We supply robot mowers to a large garden-tool manufacturer that sells them under its own name, and every autumn it asks for a lower price. For next season it wants a wire-free robotic lawn mower for lawns of about 800 m², mown within two days, for people who won't bury a boundary wire. Plan on 20,000 a year and a factory cost under €330, with room to take more out later. We're plastics moulders: our biggest press takes a part of about 700 x 500 mm, we have no plastic welding, and assembly is by hand with screwdrivers.

It has to climb a 40% slope, cut at least 180 mm wide, and adjust from 35 to 50 mm without the owner bending down. Along a wall, on one side at least, it may leave no more than 60 mm uncut. It runs on 18 V, averages 45 W and mows for an hour on a charge. It lives outdoors and gets hosed down, so IPX6. Keep it under 12 kg, and within 700 x 500 x 280 mm so that it fits under the roof of our dock. The dock stays as it is: 24 V, 2 A, through two sprung pins 39 mm apart and 68 mm above the ground. Its base station already sends satellite corrections by radio.

Children and pets will be about. It must stop when it's lifted, when it bumps something and when someone hits the stop, with the blades still within 2 seconds, and it must pass EN 50636-2-107. Owners change the blades with a screwdriver. Dealers must be able to swap the battery or a damaged outer panel in minutes, without a leak test afterwards.

**Design reasoning**

**What the slope and the lawn ask for**

At the 12 kg limit the mower weighs 118 N. A 40% slope pulls back with 118 x 0.37 = 44 N, and I allow another 12 N for drag in grass. At 0.45 m/s and a 200 mm cut it covers 0.45 x 0.2 x 3,600 = 324 m² an hour before overlap and turns, perhaps 230 m² after them. So 800 m² takes three or four charges, which fits in two days even with a 2 A dock.

**Two driven wheels**

Four driven wheels would grip better, but each extra gearmotor weighs 0.87 kg and is among the dearest bought parts. Two rear wheels steered by their speed difference, with two casters under the nose, turn on the spot. The price aim settles it.

The wheels measure 216 mm over the cleats. Each needs (44 + 12) x 0.108 / 2 = 3.0 N m, and a 42 mm planetary gearmotor gives 3.5 N m rated and 6 N m peak. At 40 rpm it drives at 0.45 m/s. The tyre's middle lies 20 mm outside a 6801 bearing, and the gearbox's own bearing is over 30 mm further in. With two thirds of the weight at the rear, 39 N a wheel puts under 70 N on the 6801 on level ground. Across a 40% slope, the rear's side force of 29 N adds up to 29 x 108 / 32 = 98 N if one wheel takes it all, still small for that bearing. Its seat and the motor's spigot seat are bored in one set-up in a glass-filled PBT mount, which hardly swells in the wet.

**A cutter pushed to one side**

A 200 mm disc in the middle of a 450 mm body would leave 125 mm uncut on each side. Covering that with a central disc takes about 330 mm of blade, too much for a 45 W machine. So the disc hangs 84 mm right of centre and the skirt swells round it. The blades reach 184 mm from the centreline and the hem 230 mm, which leaves 46 mm.

Three small blades swing on a glass-filled nylon disc. At 2,800 rpm each 2.5 g blade pulls 0.0025 x 293² x 0.083 = 18 N on its pivot. The 0.17 N m motor drives the disc directly, giving 0.17 x 293 = 50 W with no belt to wear. A guard moves with the head. On the right flank, where the blades run nearest the hem, it has a deep wall and a grate below; ahead it has a comb of ramped teeth.

**Changing height without letting water in**

Raising the whole body would move the wheels or casters as well. Moving only the cutting head leaves one opening to seal. Vertical slides would need long guides, so the motor's cup hangs on two parallel 80 mm arms inside the dry chassis, and a rubber bellows closes the gap round it.

An M6 screw moves a nut 9.4 mm each way. It acts 50 mm along the arm, so the head moves 9.4 x 80 / 50 = 15 mm each way: a cut of 30 to 60 mm. The head weighs about 10 N, or 16 N at the nut; with the bellows and friction I allow 25 N. The lift motor's 0.12 N m gives roughly 190 N with thread friction of 0.15, and the thread, rising only 1 mm a turn, holds without power. The nut only pushes from below, so the head can rise over a bump, as far as the 60 mm position. The arms stand just 28 mm apart, so their pivots are reamed to 6 H7 for 5.94 mm pins; moulded holes would let the disc tilt more.

**Dry chassis, loose clothes**

A body that is also the watertight housing would need a leak test after every cracked panel. Instead, a glass-filled polypropylene tub and lid hold the electronics, and the outer body is only a rain cover. With no welding, 16 screws close the lid on a foam ring, 3.2 mm high in a 2.3 mm groove. Motor mounts, sockets and vent seal on O-rings.

The battery's box opens downward, outside the sealed space. Six screws free its cover, and the pack plugs into a sealed socket in the roof. Pod, bumper and camera leads end in M12 plugs on the front wall, with 8, 4 and 12 poles so that they can't be swapped.

The body is ASA, which stands sunlight unpainted. Only the red top shell is painted, to save cost. The skirt, about 600 x 430 mm, fits our press in one piece.

**Finding the way**

The base station makes satellite positioning the natural choice, and two cameras cover places where the sky is hidden; a laser scanner would cost more. A data radio in the chassis receives the corrections; its band and format have yet to be matched to the station's. A 60 mm antenna mast would reach about 294 mm, over the roof limit. The antenna therefore lies under the plastic control panel. A pod on the right flank carries two ultrasonic sensors and an edge sensor.

**Bump, lift and stop**

At 10.9 kg and 0.45 m/s the mower carries 1.1 J. The bumper slides 12 mm against two springs that rise together from 20 to 140 N: 80 x 0.012 = 0.96 J. The wheels must brake away the rest. Magnets on the bumper move past sensors inside the chassis, so this sensing needs no hole in the wall.

Each caster drops 10 mm when the nose is lifted, and a magnet on its stem reports it. The spring pushes with 4.1 N; a caster should still carry about 7 N on a steep climb, an estimate to be tested. The stop cap works two separate channels, and either one cuts the motor supply.

**Making 20,000 a year**

At this volume moulds pay for themselves, so nearly every plastic part is moulded, with draft and even walls. Arms and cup are glass-filled nylon for stiffness. Blades are stamped from 420 stainless steel, then hardened and ground. Caster forks are stamped and zinc-plated, wheel hubs sintered in stainless steel, and stems and pins headed. The aluminium blade hub is turned. Cells, bearings, shaft seals, O-rings and M12 plugs are catalogue types that we can buy elsewhere when prices are discussed. One arm serves both places, and one sensor board serves all five.

**Wiring**

Five 18650 cells give 18 V and 3.5 Ah. The wheel and blade motors' peaks add up to 2 x 2.5 + 4.8 = 9.8 A on a 9.5 A rail, so the controller limits their sum. The blade motor's cable has a free loop for the head's 30 mm of travel, and the bumper's leads flex with it.

**Assembly and service**

Sockets, drives, casters and bellows go into the tub first, then the lift and cutting head, then the boards. The lid goes on with its panel and the chassis is leak-tested. The finished body is screwed on from below, followed by bumper, battery, guard, disc and wheels. Screwdrivers alone won't do: the line also needs spanners, hex keys, a press for the bearings and a hot tip for the blade inserts. Each blade comes off with one cross-head screw.

**Check against the brief**

- Size: met, about 620 x 450 x 247 mm over hem, wheel cap and bumper. Mass: 10.9 kg as drawn, under the 12 kg limit, but the changes below must fit into the 1.1 kg left.
- Cut: width met, 200 mm. The height is set by motor, 30 to 60 mm, from a phone over the navigation module's Bluetooth, but whether the head sinks to 35 mm against a cold bellows is to be tested. Uncut strip: 46 mm on the right with the hem touching the wall. Whether the steering keeps its gap within the 14 mm left has to be shown by trials along a wall.
- Slope: motor torque is enough; grip on wet grass is to be tested.
- Lawn of 800 m² in two days: to be tested. It takes about 800 / 230 x 45 = 157 Wh, so I estimate three charges, or four with an aged pack.
- One hour at 45 W: to be tested, also with an aged pack. Cells of 2.5 Ah would give 18 x 2.5 = 45 Wh, exactly the need with nothing spare, and would fall short with age. So the pack has 3.5 Ah cells rated for 10 A, at a higher price: 18 x 3.5 = 63 Wh, and still 50 Wh when a fifth is lost and a pack usually counts as worn out.
- Dock: the contacts match the pins' spacing and height. The two pins together must push with less than the bumper springs' 20 N, which has to be measured on the dock. The contacts allow about 10 mm of height error and 14 mm sideways, less the pin's radius.
- Stop on lift, bump and stop cap: missed for a lifted tail and for bumps on flank and tail, the rest to be tested. The casters notice only a lifted nose, so the main board carries a tilt sensor for a lifted tail, and the bumper feels only the front. Set to allow a 40% slope, the tilt sensor lets the tail rise 0.5 x 0.37 = 0.19 m from level ground, and twice that, 0.37 m, when the mower is climbing such a slope. So before release the rear needs a quicker lift sensor too, and flank and tail need bump sensing of their own, all still to be worked out.
- IPX6, the 2-second blade stop and EN 50636-2-107: to be tested. The lid's longest span between screws, 150 mm at the tail, is where I'd look for a leak first.
- Swaps without a leak test: met for the body panels, which come off with the chassis shut. So does the battery, but its swap reopens the gasket that keeps the pack dry, so jet tests before release must show that it still seals after repeated swaps. Missed for the control panel, whose screws are inside the chassis. Before release it must become a closed unit, leak-tested here, with outside screws and sealed plugs, which cost extra. The time is to be tested.
- Cost: not costed. Parts and labour must be added up against the €330 before moulds are ordered. Two driven wheels, one painted part, shared parts and catalogue purchases serve it.

Some weak spots stay open. At the lowest cut the bellows carries about half of the head's weight, so little is left to push the head down. If it hangs above 35 mm, the bellows needs a thinner wall. At the 30 mm cut the grate runs only 18.5 mm above the ground; if it catches, 35 mm must become the lowest setting. There is no mechanical parking brake: shorted windings slow the wheels on a slope but don't lock them. The gearmotors still need a holding brake, which isn't in the model.

The model doesn't yet include the changes that the check calls for: it still has the control panel screwed on from inside the chassis, and it lacks the quicker rear lift sensor and the bump sensing on flank and tail.

design.py (build123d, millimetres) builds the pieces and their assembly, and ends with product, the parts list, where each made piece names the folder of its shop programs. Its other words: bodies: what moves as one, the first standing still; joins: how the copies of a body hold; joints: a tree, each at 0 in the pose drawn; stops: copies that meet at the end of a range; loops: pins that close a linkage; couples: gears, screws, belts and cables; followers: pushed along until they touch; rolls: how it runs on the floor; springs: their two ends; cables: drawn only; order: each copy with the way it comes from, and how far; show: about six seconds of the product at work; along: threaded on before the wire is fixed; slings: cloth or cord fast to two bodies; limbs: a latch, tab or flap that bends as part of its piece; yearly: how many are made in a year; spec: the ratings, loads, sizes and flows of such a product; drives: what moves each axis; tools: tool points with their payload. Part 1 of 4:

FILE: design.py
"""Wire-free robotic lawn mower: sealed chassis, two driven wheels, two casters, floating offset cutter, moulded body."""
import functools
import math

from build123d import *


# The origin lies on the ground under the middle of the rear axle; the nose points to -y, the mower's right is -x.
DRAFT, SHUT_OFF = 1, 3.5  # degrees: on walls, and where one half of a mould shuts on the other
SKIN = 3
SIDES = (-1, 1)
WALL_FILLET, RIB_FILLET = 1.3, 0.8  # inside corners of mouldings: half a wall where walls meet, a quarter at ribs and bosses


def mirrored(half):
    """A whole outline from the corners of its +x half."""
    return [*half, *((-x, *rest) for x, *rest in reversed(half))]


def both(points):
    return [(side * x, *rest) for x, *rest in points for side in SIDES]


def oblong(width, length, radius, x=0, y=0):
    radius = min(radius, width / 2 - 0.1, length / 2 - 0.1)
    return [(x + i * width / 2, y + j * length / 2, radius) for i, j in ((1, -1), (1, 1), (-1, 1), (-1, -1))]


def polar(radius, count, start=0, x=0, y=0):
    turns = [math.radians(start + 360 * k / count) for k in range(count)]
    return [(x + radius * math.cos(a), y + radius * math.sin(a)) for a in turns]


# Skirt: one row a station from nose to tail, on the brow, the crease (which rises into the arch's ridge) and the seam with the top shell.
SKIRT_STATIONS = [
    ((45, -443, 90), (45, -441, 114), (42, -423, 134)),
    ((125, -433, 90), (124, -431, 114), (115, -414, 135)),
    ((168, -416, 92), (167, -414, 115), (150, -402, 138)),
    ((192, -395, 94), (190, -393, 118), (169, -381, 142)),
    ((193, -350, 96), (191, -350, 124), (171, -345, 147)),
    ((194, -290, 100), (192, -290, 131), (171, -290, 151)),
    ((195, -245, 102), (192, -245, 137), (171, -250, 154)),
    ((195, -205, 104), (192, -208, 141), (171, -222, 156)),
    ((196, -170, 108), (190, -182, 147), (168, -201, 160)),
    ((197, -140, 125), (181, -152, 175), (152, -175, 186)),
    ((197, -118, 169), (171, -118, 208), (128, -146, 207)),
    ((197, -86, 209), (165, -92, 241), (120, -118, 210)),
    ((198, -38, 235), (163, -45, 244), (119, -55, 212)),
    ((198, 22, 236), (161, 30, 246), (118, 25, 214)),
    ((196, 62, 234), (159, 78, 248), (117, 72, 215)),
    ((181, 88, 218), (157, 93, 245), (115, 96, 215)),
    ((169, 119, 188), (147, 114, 205), (105, 116, 213)),
    ((161, 147, 168), (125, 133, 188), (84, 127, 210)),
    ((110, 152, 168), (92, 136, 186), (60, 130, 210)),
    ((40, 154, 168), (35, 138, 186), (25, 131, 210)),
]
SKIRT_BLENDS = [0, 4, 5, 4, 12, 3.5, 0.8, 0]
HEM_Z = 46
BULGE = {6: 24, 7: 34, 8: 33, 9: 28, 10: 22, 11: 10}  # station: how far the right hem swells over the blades
BULGE_SECTION = [(HEM_Z, 0, 1), (50, 0.1, 0.97), (55, 0.25, 0.18), (63, 0.35, 0)]  # height, its rise with the swell, share of the swell
SEAM_GAP, LEDGE = 0.4, 6
ARCH = [(-127, 30), (-122, 160, 120), (-55, 229, 100), (76, 230, 55), (113, 188, 40), (119, 144, 8), (175, 146), (175, 30)]
ARCH_X = 158
TAIL_CUT = [(95, 30), (100, 144.5), (175, 146.5), (175, 30)]
NOSE_CUT = mirrored([(210, 30), (210, 116), (127, 116, 5), (116, 96.5, 5)])
NOSE_CUT_SIDE = [(-381.5, 20), (-387.5, 125), (-480, 125), (-480, 20)]
SHELL_TABS = both([(157, -236, 155), (103, -100, 210), (101, 50, 214)])  # x, y, top
NOSE_TABS = both([(155, -358, 146)])
TAB_WIDTH, TAB_T = 14, 4.2
BODY_POSTS, BODY_POST_Z = both([(148, -50), (148, 52)]), 215

# Top shell: the same stations, on its shoulder and on the crest round the deck.
SHELL_STATIONS = [
    ((40, -403, 196), (30, -355, 213)),
    ((105, -396, 196), (78, -350, 212)),
    ((135, -386, 197), (104, -337, 211)),
    ((151, -366, 199), (117, -316, 211)),
    ((153, -335, 201), (118, -292, 211)),
    ((154, -290, 203), (119, -266, 213)),
    ((154, -250, 205), (119, -243, 214)),
    ((154, -222, 207), (119, -222, 215)),
    ((150, -199, 210), (110, -200, 218)),
    ((134, -172, 214), (94, -176, 221)),
    ((119, -145, 218), (84, -152, 223)),
    ((114, -118, 220), (81, -120, 226)),
    ((113, -55, 222), (78, -55, 231)),
    ((113, 25, 224), (77, 15, 235)),
    ((112, 70, 224), (76, 48, 237)),
    ((110, 93, 223), (74, 67, 237)),
    ((101, 111, 221), (65, 80, 237)),
    ((81, 121, 220), (52, 85, 237)),
    ((58, 124, 220), (38, 86, 237)),
    ((25, 125, 220), (15, 87, 237)),
]
SHELL_BLENDS = [0, 4, 1.5, 0]
LIP_IN = 5
RECESS_Y, RECESS_MOUTH_Y, RECESS_LEAN, RECESS_WALL = -400.5, -427, 1.5, 2
RECESS_BACK = mirrored([(56, 159, 4), (57, 189, 4)])
RECESS_MOUTH = mirrored([(86, 132, 7), (87, 190.5, 7)])
CAMERAS_X, CAMERA_Z, CAMERA_WINDOW = (-37, 0), 174, (30, 27, 6)
CAMERA_SCREWS, CAMERA_EAR_Z = [(-67, -384), (30, -384)], 182
POD_Y, POD_Z, POD_FACE_X, POD_SIZE = -297, 179, -166, (78, 26, 13)
POD_SCREWS = [(-145, POD_Y + side * 47) for side in SIDES]
BADGE_PLANE = Plane((0, -373, 205.4)).rotated((19.5, 0, 0))
BADGE = mirrored([(44, -8.5, 2), (47, 8.5, 2)])

# Deck and control panel: both lean toward the nose.
TILT, CROWN_R, DECK_WALL, DECK_DEPTH = 3, 2100, 2.5, 12
TOP = Plane((0, 0, 224)).rotated((TILT, 0, 0))
DECK_SCREWS = both([(50, -361), (127, -272), (89, -125), (85, 10), (32, 95)])
HATCH_Y = -308
HATCH = oblong(154, 33, 16.5, y=HATCH_Y)
HATCH_HOOKS = [(x, HATCH_Y + side * 16.5, side) for x in (-45, 45) for side in SIDES]
PANEL = oblong(129, 293, 22, y=-86.5)
PANEL_STEP, PANEL_WALL, PANEL_TOP, FASCIA = 3, 2.5, 9, 2
PANEL_FOOT, LID_TOP, PANEL_GASKET, GASKET_T = -20.6, -22, (4.5, -1), 2
PANEL_SCREWS = both([(54, -213), (54, -40), (52, 42)])
DISPLAY = oblong(66, 41, 1, y=-179)
KEYS = [(x, y) for x in (-29, 29) for y in (-121, -143)]
KEY_SIZE, OK_KEY_Y, OK_KEY_D = (22, 14, 3), -132, 27
KEY_BOARD_Z, KEY_BOARD = -9.5, mirrored([(46, -224, 2), (46, -204, 2), (54, -196, 2), (54, -76, 3)])
KEY_BOARD_SCREWS = both([(42, -218), (44, -163), (47, -110)])
LIGHT_PIPE_Y, RAIN_Y, RAIN_PINS_X = -218, 33, (-5, 5)
GATE_POCKET = (7.6, 1.2)  # under the fascia, room for the stub of the light pipe's gate
RAIN_WELL, RAIN_PIN, RAIN_PIN_HEAD = oblong(22, 8, 4, y=RAIN_Y), (2.5, 13), (4.4, 1.4)
FASCIA_PAD = mirrored([(56, -36, 6), (56, 24, 6), (24, 24, 4), (17, 42, 4)])
STOP_Y, STOP_SIZE, STOP_TOP, STOP_HEM, STOP_FLOOR = -77, (101, 40, 7), 26, 2, -5
STOP_PIVOT, STOP_PIN_D = (-63, 3.8), 6
STOP_RESTS, STOP_REST_Z = both([(20, -95.7)]), -1  # the pressed cap lands on two pins, with 4 of room for dirt under its hem
DRAIN_Y, DRAIN_SIZE, DRAIN_END_X = -97.5, (9, 4), 62  # rain or a hose flushes the stop cap's well out to both sides
STOP_SPRINGS, STOP_MAGNETS, STOP_MAGNET_Z = both([(32, -86)]), both([(12, -87)]), -1  # north poles down: -18 mT at the sensors at rest, -36 pressed
ANTENNA_Y, ANTENNA_SCREWS = -6, both([(32, -30), (32, 18)])

# Bumper: stations from the middle outward, on its chin, neck, top edge and back edge; the last ones only close the form.
BUMPER_STATIONS = [
    ((35, -464, 85), (35, -459, 89), (35, -458, 95), (35, -401, 95)),
    ((90, -460, 85), (90, -455, 89), (90, -454, 95), (90, -401, 95)),
    ((114, -457, 85), (113, -452, 89), (112, -451, 95), (112, -401, 95)),
    ((123, -456, 84), (122, -451, 88), (121, -449, 95), (121, -401, 95)),
    ((131, -454, 73), (130, -449, 79), (129, -447, 114), (129, -401, 114)),
    ((142, -452, 72), (141, -446, 79), (140, -444, 114), (138, -401, 114)),
    ((154, -449, 72), (152, -430, 84), (151, -429, 114), (146, -397, 114)),
    ((170, -444, 72), (166, -429, 84), (165, -428, 114), (154, -392, 114)),
    ((188, -436, 72), (186, -429, 83), (185, -428, 114), (162, -392, 114)),
    ((198.5, -428, 74), (198, -424, 84), (197, -423, 114), (170, -390, 114)),
    ((199, -405, 74), (198.7, -405, 84), (198, -405, 114), (172, -382, 114)),
    ((199.5, -370, 74), (199.2, -370, 84), (198.5, -370, 114), (172, -365, 114)),
    ((200.5, -290, 74), (200.2, -290, 84), (199.5, -290, 114), (172, -290, 114)),
    ((200.5, -200, 74), (200.2, -200, 84), (199.5, -201, 114), (172, -230, 114)),
    ((60, -200, 74), (60, -200.3, 84), (60, -201, 114), (60, -230, 114)),
]
BUMPER_BLENDS = [0, 2, 2, 2, 0]
BUMPER_Z, BUMPER_DECK_Z, BUMPER_TRAVEL = 44, 95, 12
BUMPER_CHEEK = [(-304, 35), (-334, 92, 8), (-383, 91, 6), (-399, 120), (-150, 120), (-150, 35)]
BUMPER_NOTCHES = [oblong(8, 14, 2, side * 188, -392.5) for side in SIDES]  # the skirt's edge runs into them in a bump
BUMPER_CHIN_CUT = mirrored([(196, 35), (188, 50, 6)])
GRILLE, GRILLE_BEAD = mirrored([(103, 44), (72, 83, 7)]), (2.8, 0.8)  # width, height
GROOVES_Z, GROOVE_WIDTH = (54, 63.5, 73), 2.4
CONTACT_WINDOW = mirrored([(35, 79, 1), (35, 57, 1), (14, 57), (13.5, 59), (8.5, 59), (8, 57)])
CONTACT_X, CONTACT_SIZE, CONTACT_Y, CONTACT_T = 19.5, (28, 24), -459, 0.8
HOLDER_Z, HOLDER_T, HOLDER_SCREWS = 80.7, 2.5, both([(42, -440)])
CONTACT_SCREW_Y, CONTACT_HOLES_X = -446, (-7, 7)
CONTACT_STUDS, CONTACT_SCREWS = (both([(CONTACT_X + x, CONTACT_SCREW_Y)]) for x in CONTACT_HOLES_X)
CONTACT_NUT, SPRING_WASHER = (3, 5.5, 2.4), (3.1, 6.2, 0.8)
LAMP_X, LAMP_Z, LAMP_D, LAMP_Y = 172, 98, 24, -431
LAMP_SCREW_Y, LAMP_EAR = -401, (-12.4, -10)
BUMPER_SHELF = mirrored([(96, -404), (96, -362, 8), (52, -358, 6), (52, -332, 8)])
BUMPER_GUIDES, GUIDE_D = both([(84, -372), (36, -342)]), 8
GUIDE_PLAY = (0.5, 0.5, 2.5, 2.5)  # the rear slots are wide, so that a knock on a corner swings the bumper and doesn't jam it
BUMPER_MAGNETS, BUMPER_MAGNET, BUMPER_SENSOR_LEAD = both([(20, -357)]), (10, 3), 4  # each sensor stands ahead of its magnet, on the field's slope
BUMPER_RIBS, BUMPER_RIB_DEPTH = both([(8, -389, -334), (49.6, -424, -341), (74, -428, -363), (93.6, -428, -371)]), 8  # x, from y, to y
BUMPER_SPRINGS_X, BUMPER_SPRING_Z, BUMPER_SPRING_Y, BUMPER_SPRING_D = (-84, 84), 107, (-390, -419), 14
PLUG_WINDOW = oblong(40, 39, 6, y=-411.5)  # a hand reaches the bumper's plug through it

# Chassis
WALL, CASE_WALL, RIM_Z, FLOOR_Z, BAY_Z = 3, 3.5, 140, 96, 64
TUB = mirrored([(140, -388, 26), (140, -305, 30), (158, -275, 30), (158, -135, 30), (128, -88, 30), (128, 92, 20)])
TUB_FLOOR = [(-420, FLOOR_Z), (-88, FLOOR_Z, 7), (-80, BAY_Z, 10), (120, BAY_Z), (120, 160), (-420, 160)]
RIM_WIDTH, GROOVE, GROOVE_DEPTH, SEAL_HEIGHT = 6.5, (-1.5, 4.2), 2.3, 3.2
SEAL_EDGES = (GROOVE[1] - 0.25, GROOVE[0] + 0.25)
LID_SCREWS = both([(42, -398), (104, -398), (150, -324), (168, -250), (168, -165), (138, -70), (138, 70), (75, 102)])
DOME = mirrored([(72, -360, 8), (84, -380, 8), (130, -380, 24), (130, -185, 30), (90, -130, 30), (90, 84, 18)])
LID_HATCH = oblong(70, 44, 6, y=-48)
VENT_D, VENT_O_RING, LEAD_D, CAMERA_LEAD_D = 12, (9.5, 1.5), 2, 2.5
LEAD_IN = (1.1, 18)  # length and angle at the mouth of a bore that takes an O-ring
PORTS_X, PORT_Z, PORT_HOLE = {"Pod": -30, "Bumper": 0, "Camera": 30}, 115, 16.2  # M12 sockets, IEC 61076-2-101, in the front wall
HANDLE = oblong(112, 36, 10, y=113)
BATTERY_Y, BATTERY_ROOM, BATTERY_ROOF, CELL_D, CELL_LENGTH = 54, (93, 22.2, 4), 136.8, 18.6, 68.6
BATTERY_SCREWS = both([(58, BATTERY_Y - 12), (58, BATTERY_Y + 12)]) + [(0, BATTERY_Y + side * 21.5) for side in SIDES]
BATTERY_COVER, COVER_GAP = oblong(130, 56, 12, y=BATTERY_Y), 1.4
BATTERY_GASKET, PAD_SIZE, PAD_T = (5.5, 0.8), (50, 14, 3), 4
SOCKET_X, SOCKET_HOLE, SOCKET_HEIGHT, SOCKET_O_RING, PLUG_SIZE, CELLS_ASIDE = 36, 16.5, 9, (14, 1.5), (8, 8), 1.5
SPEAKER_AT, VENT_AT, SPEAKER_EAR = (0, -46), (-62, -48), 24
SPEAKER_SCREWS = polar(SPEAKER_EAR, 2, 0, *SPEAKER_AT)
BOARD_Z, BOARD_T = 107, 1.6
MAIN_BOARD_AT, MAIN_BOARD_SIZE = (68, -182), (130, 150)
MAIN_BOARD_HOLES = [(x, y) for x in (-59, 59) for y in (-69, 0, 69)]
VISION_AT, VISION_SIZE = (88, -302), (80, 60)
VISION_HOLES = [(x, y) for x in (-36, 36) for y in (-26, 26)]
MAIN_PLUGS = {
    "right wheel": (-42, 66), "battery": (-17, 67), "left wheel": (8, 66), "blade motor": (-57, 15), "lift motor": (-59, -14), "pod": (-59, -44),
    "right caster": (-47, -68), "home": (-36, -68), "right bump": (-25, -68), "left bump": (-14, -68), "lamps": (-3, -68),
    "dock": (8, -67), "vision": (32, -68), "left caster": (47, -68),
    "panel": (59, 44), "satellite": (59, 18), "radio": (59, -14), "speaker": (59, -27),
}
KEY_PLUGS, HALL_PLUG_X, LAMP_PADS = {"main": (0, -81), "rain": (-32, -81), "display": (-18, -216)}, 9.5, both([(1.6, -5.5)])
RADIO_AT, RADIO_HOLES = (68, -48), both([(21, 0)])
HALL_BOARD, HALL_SCREW_X, HALL_PEG_X = oblong(36, 12, 1.5, x=13), 19, 27
MAGNET_SEAT = 6.1
MOUNT_O_RING, FACE_O_RING, FACE_GROOVE_DEPTH = (46, 2), (36, 1.5), 1.15  # bore, cord
PILOT = {4.2: 3.3, 3.5: 2.8, 2.9: 2.3, 2.2: 1.75}

# Drive wheels: heights run outward along the axle from the tyre's outer face.
AXLE_Z, TYRE_X, TYRE_WIDTH = 108, 214, 42
TYRE_R, TYRE_BED_R, RIM_R, RING_R, CAP_R = 99, 93, 89.6, 89, 85.4
CLEATS, CLEAT_PHASE, SPOKES, SPOKE_PHASE = 18, 4, 6, 14
WEB_Z = (-9.5, -6)
TYRE_STEP = [(RING_R, WEB_Z[1] + 1), (RING_R + 1, WEB_Z[1])]  # the bevelled foot of the ring, under the tyre
PETAL = mirrored([(11, 33, 3), (29, 64, 10), (17, 78, 8)])
NOTCH = mirrored([(19, 92), (6, 76, 5)])
HUB_AF, HUB_LENGTH, SHAFT_D, SHAFT_PLAY, SHAFT_FLAT = 22, 18, 12, 0.02, 4.5
MOUNT_X, MOUNT_PLATE, MOUNT_LENGTH = 140, 4, 45
MOUNT_SCREWS = [(y, z) for y in (-28, 28) for z in (-18, 18)]
GEARMOTOR_D, GEARMOTOR_LENGTH, GEARMOTOR_HOLES = 42, 112, polar(17.5, 4, 45)
GEARMOTOR_SPIGOT, WHEEL_BEARING_Z, WHEEL_BEARING, BEARING_PRESS = (25, 2), 30, (21, 5), 0.06
SHAFT_SEAL_Z, SHAFT_SEAL_D, BONDED_SEAL = 38, 22, (4.5, 7, 1)

# Casters
CASTERS = both([(118, -362)])
CASTER_R, CASTER_WIDTH, TRAIL, DROP = 36, 26, 20, 10
FORK_Z, FORK_T, FORK_GAP, FORK_BEND, FORK_LENGTH, FORK_EYE, FORK_HOLE = 80, 2.5, 32, 2.5, 30, 9, oblong(8.2, 8.2, 1)
STEM_D, COLLAR_D, STEM_LEVELS = 10, 14, (70, 82.5, 85, 131, 135)  # tip, under and over the collar, clip, top
SLEEVE_Z, SLEEVE_SCREW_R, SLEEVE_TURN, BUSH_SEAT = (87.5, 97, 120), 17.3, 50, 12
CASTER_TOWER_D, CASTER_TOWER_Z = 21, 136.2
STEM_THREAD, STEM_GROOVE, STEM_MAGNET, STEM_PLAY = (8, 1.25, 10), (8, 1.05), (5, 2), 0.06
STEM_NECK = (8, 1.2, 1)  # a square in the fork, which holds the stem against its lock nut: across flats, height, corner
PIVOT_BORE, PIVOT_CORE, PIN_PLAY = 6, 5.5, 0.06  # the arms' pivots are cored small and reamed H7, so that the disc hangs level
PIN_D, PIN_GRIP, PIN_TIP, PIN_HOLE, PIN_HEAD, PIN_GROOVE = PIVOT_BORE - PIN_PLAY, 37.5, 3, 6.2, (9.5, 2), (5, 0.75)

# Cutter, drawn at a cut of 45 and built about its spindle
CUTTER_X, CUTTER_Y, CUT_Z, CUT_TRAVEL = -84, -198, 45, 15
BLADE_SIZE, BLADE_HOLE, BLADE_HEEL, BLADE_PIVOT_R, BLADE_BEVEL = (35, 18, 0.6), 5.6, 7.4, 72, 15
BLADE_PIVOTS, BLADE_WASHER = polar(BLADE_PIVOT_R, 3, 90), (4.3, 9, 0.8)
DISC_R, DISC_Z, DISC_SEAT_Z, DISC_SCREWS = 82, CUT_Z + 2, 53, polar(14, 3, 90)
HUB_R, HUB_FLANGE_TOP, HUB_TOP, HUB_SET_Z, HUB_SPIGOT, HUB_BOSS_D, SPINDLE_D = 21, 62, 64, 57.5, (14, 2.5), 18, 8
SPINDLE_COLLAR, END_WASHER, BLADE_INSERT = (11, 4.5), (4.3, 12, 1), (5.6, 8.1)  # the insert's hole and length
GUARD_R, GUARD_HEM, GUARD_SCREWS = 106.5, 52, polar(30, 3, 90)
COMB_Z, COMB_ANGLES, TOOTH_SIZE = CUT_Z - 3, range(205, 336, 10), (8, 4.5)
FLANK_Z, FLANK_ANGLES = CUT_Z - 5.5, (110, 198)
SKID_Z, SKID_BARS_X, SKID_BAR, SKID_SCREW_R, SKID_ANGLES = FLANK_Z - 6, [-43.5 - 10 * k for k in range(6)], 3, 109.5, (125, 235)
CUP_R, CUP_Z, CUP_TOP = 35, 68, 134
BLADE_MOTOR_D, BLADE_MOTOR_LENGTH, BLADE_MOTOR_HOLES = 48, 56, polar(14, 4, 45)
OPENING_R, RING_SCREWS, BELLOWS_T, TIE_Z = 54, polar(64, 6, 0, CUTTER_X, CUTTER_Y), 1.1, 103
ARM_LENGTH, ARM_WIDTH, ARM_EYE, ARMS_Z, PEG_AT, PEG_HOLE = 80, 30.4, 6, (127, 155), 50, 5.04
HEAD_PIVOT_Y = CUTTER_Y - 46
TOWER_PIVOT_Y = HEAD_PIVOT_Y - ARM_LENGTH
CHEEK_GAP, CHEEK = 31, 3
TOWER_SCREWS = [(CUTTER_X - 26, -316), (CUTTER_X, -306), (CUTTER_X + 26, -322), (-16, -309)]
LIFT_AT, LIFT_SHELF_Z, LIFT_THREAD_D, LIFT_PITCH = (-40, -282), 123, 6, 1
LIFT_MOTOR_HOLES = [(x, y) for x in (-9, 24) for y in (-10, 10)]
LIFT_GUIDE, HOME_TURN, HOME_Z = (LIFT_AT[0] + 16, LIFT_AT[1]), 30, 166
LIFT_TRAVEL = CUT_TRAVEL * PEG_AT / ARM_LENGTH
SLIDER_TOP, SLIDER_HEIGHT, NUT_HEIGHT, LIFT_HUB_D, LIFT_FORK = ARMS_Z[1], 10, 8, 11.5, (14, 8.2)  # the fork's width, outside and inside


# ---------------------------------------------------------------- shapes that many features share
def lean(height, angle=DRAFT):
    return abs(height) * math.tan(math.radians(angle))


def outline(corners, grow=0, z=0):
    """The wire round corners (x, y, radius), offset outward by grow."""
    points = [Vector(c[0], c[1], z) for c in corners]
    hand = math.copysign(1, sum(a.cross(b).Z for a, b in zip(points, points[1:] + points[:1])))
    bends = []
    for k, point in enumerate(points):
        u, v = (point - points[k - 1]).normalized(), (points[(k + 1) % len(points)] - point).normalized()
        turn = math.atan2(u.cross(v).Z, u.dot(v))
        point += Vector(u.Y + v.Y, -u.X - v.X) * (hand * grow / (1 + u.dot(v)))
        radius = corners[k][2] if len(corners[k]) > 2 else 0
        radius = radius and max(radius + grow * hand * math.copysign(1, turn), 0.2)
        run = radius * math.tan(abs(turn) / 2)
        bends.append((point - u * run, point + (v - u).normalized() * (radius / math.cos(turn / 2) - radius), point + v * run, radius))
    edges = []
    for (start, middle, end, radius), following in zip(bends, bends[1:] + bends[:1]):
        if radius:
            edges.append(Edge.make_three_point_arc(start, middle, end))
        edges.append(Edge.make_line(end, following[0]))
    return Wire(edges)


def stack(corners, *levels, on=Plane.XY):
    """A ruled loft of one outline through levels (height, offset): drafted walls, chamfers and rounded rims."""
    return on.location * Solid.make_loft([outline(corners, grow, z) for z, grow in levels], ruled=True)


def drafted(corners, root, tip, grow=0, angle=DRAFT, on=Plane.XY):
    """An extrusion from root to tip that narrows by the draft."""
    return stack(corners, (root, grow), (tip, grow - lean(tip - root, angle)), on=on)


def prism(corners, start, end, grow=0, on=Plane.XY):
    return on.location * Solid.extrude(Face(outline(corners, grow, start)), (0, 0, end - start))


def block(x0, x1, y0, y1, z0, z1):
    return Solid.make_box(abs(x1 - x0), abs(y1 - y0), abs(z1 - z0), Plane((min(x0, x1), min(y0, y1), min(z0, z1))))


def turned(profile, x=0, y=0, on=Plane.XY):
    """A revolve of the section (radius, height, corner radius) about the upright through x, y."""
    return on.location * Pos(x, y) * Solid.revolve(Plane.XZ.location * Face(outline(profile)), 360, Axis.Z)


def post(x, y, root, tip, d, angle=0.6, on=Plane.XY):
    """A boss or core pin, d across at its tip and wider toward its root."""
    return turned([(0, root), (d / 2 + lean(tip - root, angle), root), (d / 2, tip), (0, tip)], x, y, on)


def rod(x, y, start, end, d, on=Plane.XY):
    return post(x, y, start, end, d, 0, on)


def pilot(x, y, mouth, floor, screw, on=Plane.XY):
    """The cored hole for a thread-forming screw, with its lead-in."""
    way, r = math.copysign(1, floor - mouth), PILOT[screw] / 2
    return turned([(0, mouth - way), (r + 0.5, mouth - way), (r + 0.5, mouth), (r, mouth + way * 0.6), (r - lean(floor - mouth, 0.55), floor), (0, floor)], x, y, on)


def rib(a, b, root, tip, thick=1.6, on=Plane.XY):
    """A drafted rib between two points, thick at its tip."""
    along = Vector(b[0] - a[0], b[1] - a[1])
    across = Vector(-along.Y, along.X).normalized() * (thick / 2)
    corners = [(p[0] + s * across.X, p[1] + s * across.Y) for p, s in ((a, -1), (b, -1), (b, 1), (a, 1))]
    return stack(corners, (root, lean(tip - root, 0.6)), (tip, 0), on=on)


def inside_corners(part, where=lambda middle: True):
    """The edges at which two faces of a part meet in a sharp hollow, of those whose middle lies where asked."""
    sides, found = {}, []
    for face in part.faces():
        for edge in face.edges():
            sides.setdefault(edge, []).append(face)
    for edge, faces in sides.items():
        if len(faces) == 2 and where(middle := edge @ 0.5):
            a, b = (face.normal_at(middle) for face in faces)
            if a.cross(b).dot(edge % 0.5) < -0.78:
                found.append(edge)
    return found


def rounded(solid, radius, end=0):
    """A solid with a fillet round its lowest (0) or highest (-1) face."""
    return solid.fillet(radius, solid.faces().sort_by(Axis.Z)[end].edges())


def level_with(*heights, on=Plane.XY):
    return lambda point: any(abs((point - on.origin).dot(on.z_dir) - z) < 0.01 for z in heights)


def rail(points, side):
    """One side's character line from the nose to the tail: a quadratic spline inside its corner points."""
    poles = [(0, points[0].Y, points[0].Z), *((side * p.X, p.Y, p.Z) for p in points), (0, points[-1].Y, points[-1].Z)]
    spans = len(poles) - 2
    return Edge.make_bspline(poles, [0, 0, *range(spans + 1), spans, spans], 2)


def lines_of(stations):
    return [[Vector(p) for p in line] for line in zip(*stations)]


def inset(lines, depth):
    """The character lines of the surface that lies depth inside."""
    def normal(i, k):
        middle = [(a + b) / 2 for a, b in zip(lines[i], lines[i + 1])]
        middle = [Vector(-middle[0].X, middle[0].Y, middle[0].Z), *middle, Vector(-middle[-1].X, middle[-1].Y, middle[-1].Z)]
        along = (middle[k + 1] - middle[k]).normalized() + (middle[k + 2] - middle[k + 1]).normalized()
        return along.cross(lines[i + 1][k] - lines[i][k]).normalized()

    moved = []
    for i, line in enumerate(lines):
        pairs = [(normal(max(i - 1, 0), k), normal(min(i, len(lines) - 2), k)) for k in range(len(line))]
        moved.append([p - (a + b) * (depth / (1 + a.dot(b))) for p, (a, b) in zip(line, pairs)])
    return moved


def at_height(line, z):
    return [Vector(p.X, p.Y, z) for p in line]


def shifted(line, out=0, up=0):
    """A character line moved outward in plan, and up."""
    ends = [Vector(-line[0].X, line[0].Y), *at_height(line, 0), Vector(-line[-1].X, line[-1].Y)]
    ways = [(b - a).normalized() for a, b in zip(ends, ends[1:])]
    return [p + Vector(u.Y + v.Y, -u.X - v.X) * (out / (1 + u.dot(v))) + Vector(0, 0, up) for p, u, v in zip(line, ways, ways[1:])]


def sculpted(sides, blends, ring=False):
    """A solid lofted from one character line to the next, with a blend at each; a ring closes on itself, else the first and last lines are flat."""
    faces = []
    for side, lines in sides.items():
        runs = []
        for i, (line, blend) in enumerate(zip(lines, blends)):
            if not blend:
                runs.append([line])
                continue
            before, after = lines[i - 1], lines[(i + 1) % len(lines)]
            reach = [min(blend, 0.45 * (a - p).length, 0.45 * (b - p).length) for p, a, b in zip(line, before, after)]
            start, end = ([p + (q - p).normalized() * r for p, q, r in zip(line, other, reach)] for other in (before, after))
            runs.append([start, [(a + p * 2 + b) / 4 for a, p, b in zip(start, line, end)], end])
        strips = [[a[-1], b[0]] for a, b in zip(runs, runs[1:] + runs[:ring])] + [run for run in runs if len(run) > 1]
        faces += [Shell.make_loft([Wire([rail(line, side)]) for line in strip], ruled=len(strip) == 2).face() for strip in strips]
    if not ring:
        faces += [Face(Wire([rail(lines[end], side) for side, lines in sides.items()])) for end in (0, -1)]
    return Solid(Shell(faces))


def twin(lines):
    return {side: lines for side in SIDES}


# ---------------------------------------------------------------- outer body
CUT = Mode.SUBTRACT


def through_front(corners, y0, y1, grow=0):
    return prism(corners, -y0, -y1, grow, Plane.XZ)


def through_side(corners, x0, x1, grow=0):
    return prism(corners, x0, x1, grow, Plane.YZ)


def capped(lines, low, high):
    return [at_height(lines[0], low), *lines, at_height(lines[-1], high)]


@functools.cache
def skirt_lines(side):
    brow, crease, seam = lines_of(SKIRT_STATIONS)
    swells = [BULGE.get(k, 0) * (side < 0) for k in range(len(brow))]
    lower = [[Vector(p.X + share * swell, p.Y, z + rise * swell) + (q - p) * lean(p.Z - z) for p, q, swell in zip(brow, shifted(brow, 1), swells)]
             for z, rise, share in BULGE_SECTION]
    return [*lower, brow, crease, seam, shifted(seam, -LEDGE)]


def skirt_inside(side, depth):
    outer = skirt_lines(side)
    lines = inset(outer, depth)
    return [at_height(lines[0], HEM_Z), *lines[1:-1], shifted(outer[-1], up=-depth)]


def skirt_openings(grow=0):
    """The wheel arches, the open tail and the gap that the bumper fills."""
    nose = through_front(NOSE_CUT, -480, -370, grow) & through_side(NOSE_CUT_SIDE, -220, 220, grow)
    return [*(through_side(ARCH, side * ARCH_X, side * 300, grow) for side in SIDES), through_side(TAIL_CUT, -165, 165, grow), nose]


def skirt_tab(x, y):
    """A tab from the ledge in to its screw."""
    seam = min((p for p in rail(skirt_lines(1)[-2], 1).positions([k / 200 for k in range(201)])), key=lambda p: abs(p.Y - y))
    inner, outer = (math.copysign(v, x) for v in (abs(x) - 6, round(seam.X) - 4.5))
    return [(inner, y - TAB_WIDTH / 2, 5), (outer, y - TAB_WIDTH / 2), (outer, y + TAB_WIDTH / 2), (inner, y + TAB_WIDTH / 2, 5)]


def make_skirt():
    wall = sculpted({side: skirt_lines(side) + skirt_inside(side, SKIN)[::-1] for side in SIDES}, SKIRT_BLENDS + SKIRT_BLENDS[::-1], ring=True)
    room = sculpted(twin(capped(skirt_inside(1, SKIN / 2)[4:7], 40, 260)), [0, 0, 3.5, 0, 0])
    with BuildPart() as skirt:
        add(wall)
        add(skirt_openings(), mode=CUT)
        add([drafted(skirt_tab(x, y), z, z - TAB_T) for x, y, z in SHELL_TABS] + [drafted(skirt_tab(x, y), z, z - SKIN) for x, y, z in NOSE_TABS])
        add([post(x, y, 245, BODY_POST_Z, 8.4) & room for x, y in BODY_POSTS])
        add([rod(x, y, z - 5, z + 1, 4.6) for x, y, z in SHELL_TABS + NOSE_TABS], mode=CUT)
        add([pilot(x, y, BODY_POST_Z, BODY_POST_Z + (14 if y < 0 else 18.5), 4.2) for x, y in BODY_POSTS], mode=CUT)
    return skirt.part


def deck_z(x, y):
    return TOP.origin.Z + y * math.tan(math.radians(TILT)) - x * x / (2 * CROWN_R)


def on_deck(line, up):
    return [Vector(p.X, p.Y, deck_z(p.X, p.Y) + up) for p in line]


def deck_ear_z(y):
    return round(deck_z(0, y) - DECK_DEPTH + 2, 1)


@functools.cache
def shell_lines():
    shoulder, crest = lines_of(SHELL_STATIONS)
    return [shifted(lines_of(SKIRT_STATIONS)[2], up=SEAM_GAP), shoulder, crest, on_deck(shifted(crest, -LIP_IN), SEAM_GAP)]


@functools.cache
def shell_room():
    """All that lies under the middle of the top shell's wall."""
    return sculpted(twin(capped(inset(shell_lines(), SKIN / 2)[:3], 100, 260)), [0, 0, 4, 0, 0])


def camera_recess(grow=0, rise=0):
    """The scoop in the nose; grown by the wall, it is the bulge behind it."""
    def section(corners, y, spread):
        raised = [(x * (1 + spread * (z > CAMERA_Z) * bool(rise)), z + rise * (z > CAMERA_Z), r) for x, z, r in corners]
        return Plane((0, y, CAMERA_Z), x_dir=(1, 0, 0), z_dir=(0, -1, lean(1, RECESS_LEAN))).location * outline([(x, z - CAMERA_Z, r) for x, z, r in raised], grow)
    return Solid.make_loft([section(RECESS_BACK, RECESS_Y + grow, 0.02), section(RECESS_MOUTH, RECESS_MOUTH_Y + grow, 0.02)], ruled=True)


def camera_windows(grow=0):
    return [drafted(oblong(*CAMERA_WINDOW, x, CAMERA_Z), -RECESS_Y + 2, -RECESS_Y - 4, grow + 0.1, on=Plane.XZ) for x in CAMERAS_X]


def pod_window(reach=175):
    return drafted(oblong(*POD_SIZE, POD_Y, POD_Z), -150, -reach, 0.75, -DRAFT, Plane.YZ)


def make_top_shell():
    outer = shell_lines()
    inner = [shifted(outer[0], -SKIN), *inset(outer, SKIN)[1:3], on_deck(shifted(outer[3], SKIN), SEAM_GAP)]
    wall = sculpted(twin(outer + inner[::-1]), SHELL_BLENDS + SHELL_BLENDS[::-1], ring=True)
    bosses = [*((x, y, z, 4.2) for x, y, z in SHELL_TABS + NOSE_TABS), *((x, y, deck_ear_z(y), 3.5) for x, y in DECK_SCREWS),
              *((x, y, CAMERA_EAR_Z, 3.5) for x, y in CAMERA_SCREWS), *((x, y, POD_Z + 1.5, 3.5) for x, y in POD_SCREWS)]
    with BuildPart() as shell:
        add(wall)
        add((camera_recess(RECESS_WALL, 20) & block(-100, 100, -430, -390, 135.4, 215)) & shell_room())
        add(camera_recess(), mode=CUT)
        add([post(x, y, z + 50, z, 2 * screw) & shell_room() for x, y, z, screw in bosses])
        add([pilot(x, y, z, wall_over(x, y, z, screw), screw) for x, y, z, screw in bosses], mode=CUT)
        add([*camera_windows(0.3), pod_window(), stack(BADGE, (0, 0.2), (3, 1.5), on=BADGE_PLANE)], mode=CUT)
    return shell.part


def wall_over(x, y, z, screw):
    """How high a boss in the top shell can be cored."""
    edge = Vector(x, y, z) + (Vector(math.copysign(1, x), 0) if y > -360 else Vector(0, -1)) * (screw / 2)
    return min(round(min(p.Z for p, _ in shell_room().find_intersection_points(Axis(edge, (0, 0, 1))) if p.Z > z) - 1.2, 1), z + 8.5 * screw)


def make_badge():
    with BuildPart() as badge:
        add(stack(BADGE, (0, 0), (1.3, -0.1), (1.7, -0.5)))
    return badge.part


def crown(level):
    """All that lies under the deck's crowned face, moved by level."""
    edge = level - 160 ** 2 / (2 * CROWN_R)
    section = Wire([Edge.make_bezier((-160, -400, edge), (0, -400, 2 * level - edge), (160, -400, edge)),
                    *Wire.make_polygon([(160, -400, edge), (160, -400, -70), (-160, -400, -70), (-160, -400, edge)], close=False).edges()])
    return TOP.location * Solid.extrude(Face(section), (0, 540, 0))


def deck_plan(out):
    crest = lines_of(SHELL_STATIONS)[1]
    return sculpted(twin([at_height(shifted(crest, out + lean(60)), 180), at_height(shifted(crest, out), 240)]), [0, 0])


def deck_room():
    """The hollow inside the deck's rim, with a cove where the rim meets the top."""
    corner = shifted(lines_of(SHELL_STATIONS)[1], -1.5 - DECK_WALL + lean(30))
    lines = [at_height(shifted(corner, lean(30)), 180), on_deck(corner, -DECK_WALL), on_deck(shifted(corner, -4), 1 - DECK_WALL)]
    return sculpted(twin([*lines, at_height(lines[-1], 240)]), [0, 1.8, 0, 0])


def deck_ear(x, y):
    """An ear from the deck's rim out to its screw."""
    crest = rail(shifted(lines_of(SHELL_STATIONS)[1], -2), 1 if x > 0 else -1)
    root = min(crest.positions([k / 400 for k in range(401)]), key=lambda p: math.hypot(p.X - x, p.Y - y))
    out = (Vector(x, y) - Vector(root.X, root.Y)).normalized()
    tip, across = Vector(x, y) + out * 5, Vector(-out.Y, out.X) * 5
    return [(p.X, p.Y, r) for p, r in ((root - across, 0), (tip - across, 4), (tip + across, 4), (root + across, 0))]


def hook_flanks(length, width, taper):
    half, tip = width / 2, width / 2 - lean(length + 6, taper)
    return through_side([(-half, 2), (half, 2), (tip, -length - 4), (-tip, -length - 4)], -6, 6)


def hook(x, y, z, turn, length, barb=0.9, thick=1.5, width=7, taper=0.6):
    """A snap hook that hangs from z, with its outer face at x, y and its barb pointing along turn."""
    section = [(0, 1), (-thick - 0.25, 1), (-thick, -length - 3), (-0.5, -length - 3), (barb, -length - 0.6), (barb, -length), (-0.15, -length)]
    return Pos(x, y, z) * Rot(0, 0, turn) * (through_front(section, -width, width) & hook_flanks(length, width, taper))


def hatch_catch_z(x, y):
    return round(deck_z(x, y) - 10, 1)


def make_deck():
    with BuildPart() as deck:
        add(deck_plan(-1.5) & crown(0))
        add(TOP.location * block(-150, 150, -400, 140, -80, -DECK_DEPTH), mode=CUT)
        add(deck_room() & crown(-DECK_WALL), mode=CUT)
        add([drafted(deck_ear(x, y), deck_ear_z(y), deck_ear_z(y) - DECK_WALL) for x, y in DECK_SCREWS])
        add((drafted(HATCH, 215, 190, 3, 2) & crown(-1)) - crown(-2 - DECK_WALL))
        add([rib((x - 6, y + side * 1.2), (x + 6, y + side * 1.2), deck_z(x, y) - 2.8, hatch_catch_z(x, y), 1.8) for x, y, side in HATCH_HOOKS])
        add(drafted(HATCH, 215, 190, 0.6) - crown(-2), mode=CUT)
        add([drafted(oblong(8.4, 3, 0.5, x, y - side * 1.35), 195, 210, 0.15, 0.6) for x, y, side in HATCH_HOOKS], mode=CUT)
        add(drafted(PANEL, 240, 200, PANEL_STEP + 1.4), mode=CUT)
        add([rod(x, y, 185, deck_ear_z(y) + 1, 3.9) for x, y in DECK_SCREWS], mode=CUT)
    return deck.part


def make_hatch():
    with BuildPart() as hatch:
        add((drafted(HATCH, 198, 215, 0.15) & crown(0)) - crown(-2))
        add([hook(x, y - side * 0.2, deck_z(x, y) - 2, side * 90, deck_z(x, y) - 2 - hatch_catch_z(x, y) + 0.1, 1.2) for x, y, side in HATCH_HOOKS])
    return hatch.part


@functools.cache
def bumper_lines(depth=0):
    chin, *upper = lines_of(BUMPER_STATIONS)
    lines = inset([at_height(shifted(chin, lean(35, 1.5)), BUMPER_Z), chin, *upper], depth)
    return [at_height(lines[0], BUMPER_Z), *lines[1:]]


@functools.cache
def bumper_room(depth):
    return sculpted(twin(capped(bumper_lines(depth), 20, 130)), [0, *BUMPER_BLENDS, 0])


def bumper_openings(grow=0):
    return [through_side(BUMPER_CHEEK, -260, 260, grow), through_front(BUMPER_CHIN_CUT, -520, -420, grow)]


def bumper_windows():
    return [drafted(CONTACT_WINDOW, 470, 456, 0.2, on=Plane.XZ), *(post(side * LAMP_X, LAMP_Z, 434, 422, LAMP_D + 0.3, on=Plane.XZ) for side in SIDES)]


def grille_frame(outer, inner):
    return drafted(GRILLE, 450, 470, outer + 0.2, on=Plane.XZ) - drafted(GRILLE, 471, 449, inner + 0.2, on=Plane.XZ)


def make_bumper():
    wall = sculpted(twin(bumper_lines() + bumper_lines(SKIN)[::-1]), BUMPER_BLENDS * 2, ring=True)
    under, (bead, proud) = BUMPER_DECK_Z - SKIN, GRILLE_BEAD
    with BuildPart() as bumper:
        add(wall)
        add((grille_frame(bead, -0.5) & bumper_room(-proud)) - bumper_room(SKIN / 2))
        add(bumper_openings(), mode=CUT)
        add(grille_frame(0, -1.2) - bumper_room(0.8), mode=CUT)
        grooves = [through_front(oblong(200, GROOVE_WIDTH, 0, y=z), -470, -450) & through_front(GRILLE, -471, -449, -3.5) for z in GROOVES_Z]
        add([groove - bumper_room(1.2) for groove in grooves], mode=CUT)
        add(drafted(BUMPER_SHELF, BUMPER_DECK_Z, under))
        add([post(x, y, under + 1, HOLDER_Z, 7) for x, y in HOLDER_SCREWS] + [post(x, y, under + 1, under - 3, BUMPER_MAGNET[0] + 4) for x, y in BUMPER_MAGNETS])
        add([rib((x, front), (x, back), under + 1, under - BUMPER_RIB_DEPTH, 2) for x, front, back in BUMPER_RIBS])
        add([post(side * LAMP_X, LAMP_SCREW_Y, 112, LAMP_Z + LAMP_EAR[1], 7) for side in SIDES])
        seat, top = BUMPER_SPRING_Y[1], BUMPER_SPRING_Z + BUMPER_SPRING_D / 2 + 1
        add([drafted(oblong(BUMPER_SPRING_D + 6, 14, 1.5, x, seat + 4.2), under + 1, top, angle=0.6) for x in BUMPER_SPRINGS_X])
        fillet(inside_corners(bumper.part, lambda p: level_with(under, BUMPER_DECK_Z, 114 - SKIN)(p) and p.Y > -446), RIB_FILLET)
        for x in BUMPER_SPRINGS_X:
            add(drafted(oblong(BUMPER_SPRING_D + 1, 16, 0.5, x, seat + 7.95), top + 1, BUMPER_DECK_Z + 0.5, 0.1, 0.6), mode=CUT)
            add(rib((x, seat - 1), (x, seat + 11), under + 1, BUMPER_SPRING_Z - BUMPER_SPRING_D / 2 - 0.1))
        add(bumper_windows(), mode=CUT)
        add([pilot(x, y, HOLDER_Z, under + 1, 3.5) for x, y in HOLDER_SCREWS], mode=CUT)
        add([pilot(side * LAMP_X, LAMP_SCREW_Y, LAMP_Z + LAMP_EAR[1], 111, 3.5) for side in SIDES], mode=CUT)
        add([rod(x, y, BUMPER_DECK_Z + 1, BUMPER_DECK_Z - 3.2, BUMPER_MAGNET[0] + 0.1) for x, y in BUMPER_MAGNETS], mode=CUT)
        add([prism(oblong(GUIDE_D + play, GUIDE_D + BUMPER_TRAVEL, 4, x, y - BUMPER_TRAVEL / 2), under - 1, BUMPER_DECK_Z + 1) for (x, y), play in zip(BUMPER_GUIDES, GUIDE_PLAY)], mode=CUT)
        add([prism(PLUG_WINDOW, under - 1, BUMPER_DECK_Z + 1), *(prism(notch, 110, 116) for notch in BUMPER_NOTCHES)], mode=CUT)
    return bumper.part


# ---------------------------------------------------------------- sensors and fittings on the body
CAMERA_BACK = -10  # the housing's rear face, behind the recess
CAMERA_EARS = [(x, RECESS_Y - y) for x, y in CAMERA_SCREWS]


def ear(x, y, root, tip, width=10):
    """A screw ear that stands on edge along the pull of its mould."""
    return drafted(oblong(width, 3, 0, x, y), root, tip, angle=0.6)


def make_camera_housing():
    """Built about the recess's back wall; z points forward."""
    ears, level = CAMERA_EARS, CAMERA_EAR_Z - CAMERA_Z - 1.5
    with BuildPart() as housing:
        add(drafted(oblong(ears[1][0] - ears[0][0] + 12, 16, 3, sum(CAMERAS_X) / 2), -5, -7.5))
        for x in CAMERAS_X:
            add(drafted(oblong(*CAMERA_WINDOW, x), -5.5, 0.3))
            add(Solid.make_loft([outline(oblong(*CAMERA_WINDOW, x), -0.3, -5.5), outline(oblong(17, 17, 7, x), 0, CAMERA_BACK)], ruled=True))
            add([post(x + side * 13, 0, -6, CAMERA_BACK - 3, 5) for side in SIDES])
            add(Solid.make_loft([outline(oblong(*CAMERA_WINDOW, x), -1.3, 0.4), outline(oblong(12.6, 12.6, 6, x), 0, -7.2)], ruled=True), mode=CUT)
            add([rod(x, 0, -6, -8.4, 12), rod(x, 0, -6, -12, 10)], mode=CUT)
            add([pilot(x + side * 13, 0, CAMERA_BACK - 3, -6.2, 2.2) for side in SIDES], mode=CUT)
        add([ear(x, level, -6, z - 5) for x, z in ears])
        add([rod(x, z, -20, 0, 3.9, on=Plane.XZ) for x, z in ears], mode=CUT)
    return housing.part


def make_camera():
    with BuildPart() as camera:
        add(prism(oblong(32, 9, 4), 0, -1.5))
        add(prism(oblong(20, 20, 3), 0, -12))
        add(rod(0, 0, 0, 4.4, 9.6))
        add([rod(side * 13, 0, 1, -2, 2.5) for side in SIDES], mode=CUT)
    return camera.part


def make_window_glass():
    with BuildPart() as glass:
        Cylinder(11.8 / 2, 1, align=(Align.CENTER, Align.CENTER, Align.MIN))
    return glass.part


POD_DEPTH, POD_CONE, POD_GLASS_Z, SONAR_X, SONAR_D = 17, 5, 2, 25, 16
POD_EARS = [(POD_Y - y, POD_FACE_X - x) for x, y in POD_SCREWS]


def make_pod():
    """Built about its face; z points outward."""
    with BuildPart() as pod:
        add(stack(oblong(*POD_SIZE), (-POD_DEPTH, 0.3), (-1.5, 0), (-0.4, -0.5), (0, -1.6)))
        add(turned([(0, -1), (11, -1), (7.2, POD_CONE, 0.8), (0, POD_CONE)]))
        add(drafted(oblong(*POD_SIZE), -POD_DEPTH - 1, -2.4, -1.9), mode=CUT)
        add([post(side * SONAR_X, 0, -2, -9, SONAR_D + 3) for side in SIDES] + [post(0, 0, -2, -9, 15)])
        add([ear(math.copysign(POD_SIZE[0] / 2 + 6, x), 0, -POD_DEPTH + 1.5, z - 5, 15) for x, z in POD_EARS])
        add([post(side * SONAR_X, 0, -10, 1, SONAR_D + 0.05) for side in SIDES] + [post(0, 0, -10, POD_GLASS_Z + 1, 11.9), post(0, 0, POD_CONE + 1, 0, 9.5, 2)], mode=CUT)
        add([rod(x, z, -5, 5, 3.9, on=Plane.XZ) for x, z in POD_EARS], mode=CUT)
    return pod.part


def make_sonar():
    with BuildPart() as sonar:
        add(turned([(0, 0), (6.3, 0), (6.3, -0.6), (7, -0.6), (7, 0), (SONAR_D / 2, 0), (SONAR_D / 2, -12), (0, -12)]))
    return sonar.part


def make_edge_sensor():
    with BuildPart() as sensor:
        Cylinder(11.8 / 2, 10, align=(Align.CENTER, Align.CENTER, Align.MAX))
    return sensor.part


LAMP_DEPTH, LAMP_LENS_Z, LAMP_BOARD_Z = 17, -5, -14

def make_lamp_housing():
    """Built about its mouth; z points forward."""
    r, screw_z = LAMP_D / 2, LAMP_Y - LAMP_SCREW_Y
    with BuildPart() as housing:
        add(turned([(r - 0.3, 0, 0.8), (r, -LAMP_DEPTH), (9.8, -LAMP_DEPTH), (9.6, LAMP_BOARD_Z + BOARD_T), (8.7, LAMP_BOARD_Z + BOARD_T), (8.6, LAMP_LENS_Z - 2), (8.6, LAMP_LENS_Z), (7, LAMP_LENS_Z), (7, LAMP_LENS_Z + 1), (r - 2, 0, 0.5)]))
        add(drafted(oblong(10, LAMP_EAR[1] - LAMP_EAR[0], 0, 0, sum(LAMP_EAR) / 2), -LAMP_DEPTH + 2.5, screw_z - 4.5, 0.16, 0.55))
        add(rod(0, screw_z, 5, 15, 3.9, on=Plane.XZ), mode=CUT)
    return housing.part


def make_lamp_lens():
    with BuildPart() as lens:
        add(turned([(0, 3.4), (3, 3.1, 6), (6.7, 0.9), (6.8, 0), (8.45, 0), (8.5, -1.6), (5, -1.6), (3, -0.4), (0, -0.4)]))
    return lens.part


def make_lamp_board():
    with BuildPart() as board:
        Cylinder(9.5, BOARD_T, align=(Align.CENTER, Align.CENTER, Align.MIN))
    return board.part


def make_lamp_potting():
    """Poured round the lead, it seals the back of the board."""
    with BuildPart() as potting:
        add(turned([(0, LAMP_BOARD_Z), (9.67, LAMP_BOARD_Z), (9.8, -LAMP_DEPTH), (0, -LAMP_DEPTH)]))
    return potting.part


CONTACT_BEND, CONTACT_LEG = 2.4, 17.5


def make_contact():
    """Built about the outer corner of its bend: the face hangs down at y = 0, the leg runs back under z = 0."""
    width, height = CONTACT_SIZE
    t, r = CONTACT_T, CONTACT_BEND
    with BuildPart() as contact:
        add(through_side([(0, -height), (t, -height), (t, -t, r), (CONTACT_LEG, -t), (CONTACT_LEG, 0), (0, 0, r + t)], -width / 2, width / 2))
        add([rod(x, CONTACT_SCREW_Y - CONTACT_Y, -2, 1, 3.2) for x in CONTACT_HOLES_X], mode=CUT)
    return contact.part


def make_contact_holder():
    """Its wall backs the contacts against the dock's pins. Each lead is clamped on its contact between a screw's head and a nut, which lies in a pocket here."""
    under, face, foot, (_, across, height) = HOLDER_Z - HOLDER_T, CONTACT_Y + CONTACT_T, HOLDER_Z + CONTACT_T - CONTACT_SIZE[1], CONTACT_NUT
    with BuildPart() as holder:
        add(drafted(oblong(96, 20, 3, y=-444), under, HOLDER_Z))
        add(through_side([(face, under), (face + 6, under), (face + 6, HOLDER_Z), (face, HOLDER_Z, CONTACT_BEND)], -35, 35))
        add(rib((-35, face + 1.45), (35, face + 1.45), under, foot, 2.45))
        add(drafted(oblong(7, 14, 3.4, y=CONTACT_Y + 4.6), under, foot, angle=0.6))
        add([post(x, y, under + 1, under - 8.5, 6) for x, y in CONTACT_SCREWS] + [post(x, y, under + 1, under - 4, 9) for x, y in CONTACT_STUDS])
        fillet(inside_corners(holder.part, lambda p: p.Y > face + 2 and abs(p.X) < 34), WALL_FILLET)
        add(drafted(oblong(3, 10, 1.4, y=CONTACT_Y + 4.6), HOLDER_Z + 1, foot + 2, angle=0.6), mode=CUT)
        add([Pos(x, y) * prism(hexagon(across + 0.2, 0), HOLDER_Z - height - 0.1, HOLDER_Z + 1) for x, y in CONTACT_STUDS] + [rod(x, y, under - 2.2, HOLDER_Z, 3.4) for x, y in CONTACT_STUDS], mode=CUT)
        add([pilot(x, y, HOLDER_Z, under - 7, 2.9) for x, y in CONTACT_SCREWS] + [rod(x, y, under - 1, HOLDER_Z + 1, 3.9) for x, y in HOLDER_SCREWS], mode=CUT)
    return holder.part


RING_TERMINAL_HOLE = 3.2  # hole in the ring
RING_TERMINAL_B = 5.7  # ring's outer diameter
RING_TERMINAL_T = 0.75  # ring thickness
RING_TERMINAL_F = 5  # from the stud's axis to the sleeve
RING_TERMINAL_H = 10  # sleeve length
RING_TERMINAL_BARREL = 3.3  # barrel's outer diameter; its bore is BARREL - 2 T
RING_TERMINAL_BARRELL = 4.8  # barrel length
RING_TERMINAL_SLEEVE = 4.3  # sleeve diameter before crimping


def make_ring_terminal_terminal():
    with BuildPart() as terminal:
        with BuildSketch():
            Circle(RING_TERMINAL_B / 2)
            with Locations((RING_TERMINAL_F / 2 - 0.1, 0)):
                Rectangle(RING_TERMINAL_F - 0.2, 0.85 * RING_TERMINAL_BARREL)  # the neck, which runs into the barrel
            Circle(RING_TERMINAL_HOLE / 2, mode=Mode.SUBTRACT)
        extrude(amount=RING_TERMINAL_T)
        with BuildSketch(Plane.YZ.offset(RING_TERMINAL_F - 0.8)):
            with Locations((0, RING_TERMINAL_BARREL / 2)):
                Circle(RING_TERMINAL_BARREL / 2)
                Circle(RING_TERMINAL_BARREL / 2 - RING_TERMINAL_T, mode=Mode.SUBTRACT)
        extrude(amount=RING_TERMINAL_BARRELL)
    return terminal.part


def make_ring_terminal_sleeve():
    with BuildPart() as sleeve:
        with BuildSketch(Plane.YZ.offset(RING_TERMINAL_F)):
            with Locations((0, RING_TERMINAL_BARREL / 2)):
                Circle(RING_TERMINAL_SLEEVE / 2)
                Circle(RING_TERMINAL_BARREL / 2 + 0.03, mode=Mode.SUBTRACT)
        extrude(amount=RING_TERMINAL_H)
        fillet(sleeve.edges().filter_by(GeomType.CIRCLE).group_by(Axis.X)[-1].sort_by(SortBy.RADIUS)[-1], 0.2)
    return sleeve.part


# ---------------------------------------------------------------- control panel, built on the deck's plane
PANEL_DECK = PANEL_TOP - FASCIA
PANEL_CEILING = PANEL_DECK - PANEL_WALL
STOP_WELL = oblong(STOP_SIZE[0] + 4, STOP_SIZE[1] + 8, 6, y=STOP_Y - 2)
ANTENNA_Z = -9


def key_shapes(root, tip, grow):
    return [*(drafted(oblong(*KEY_SIZE, x, y), root, tip, grow, 0.6) for x, y in KEYS), post(0, OK_KEY_Y, root, tip, OK_KEY_D + 2 * grow)]


def drain(side):
    return drafted(oblong(*DRAIN_SIZE, 0.8, DRAIN_Y, STOP_FLOOR + DRAIN_SIZE[1] / 2), side * 100, side * (DRAIN_END_X - 0.5), 0.4, 0.6, Plane.YZ)
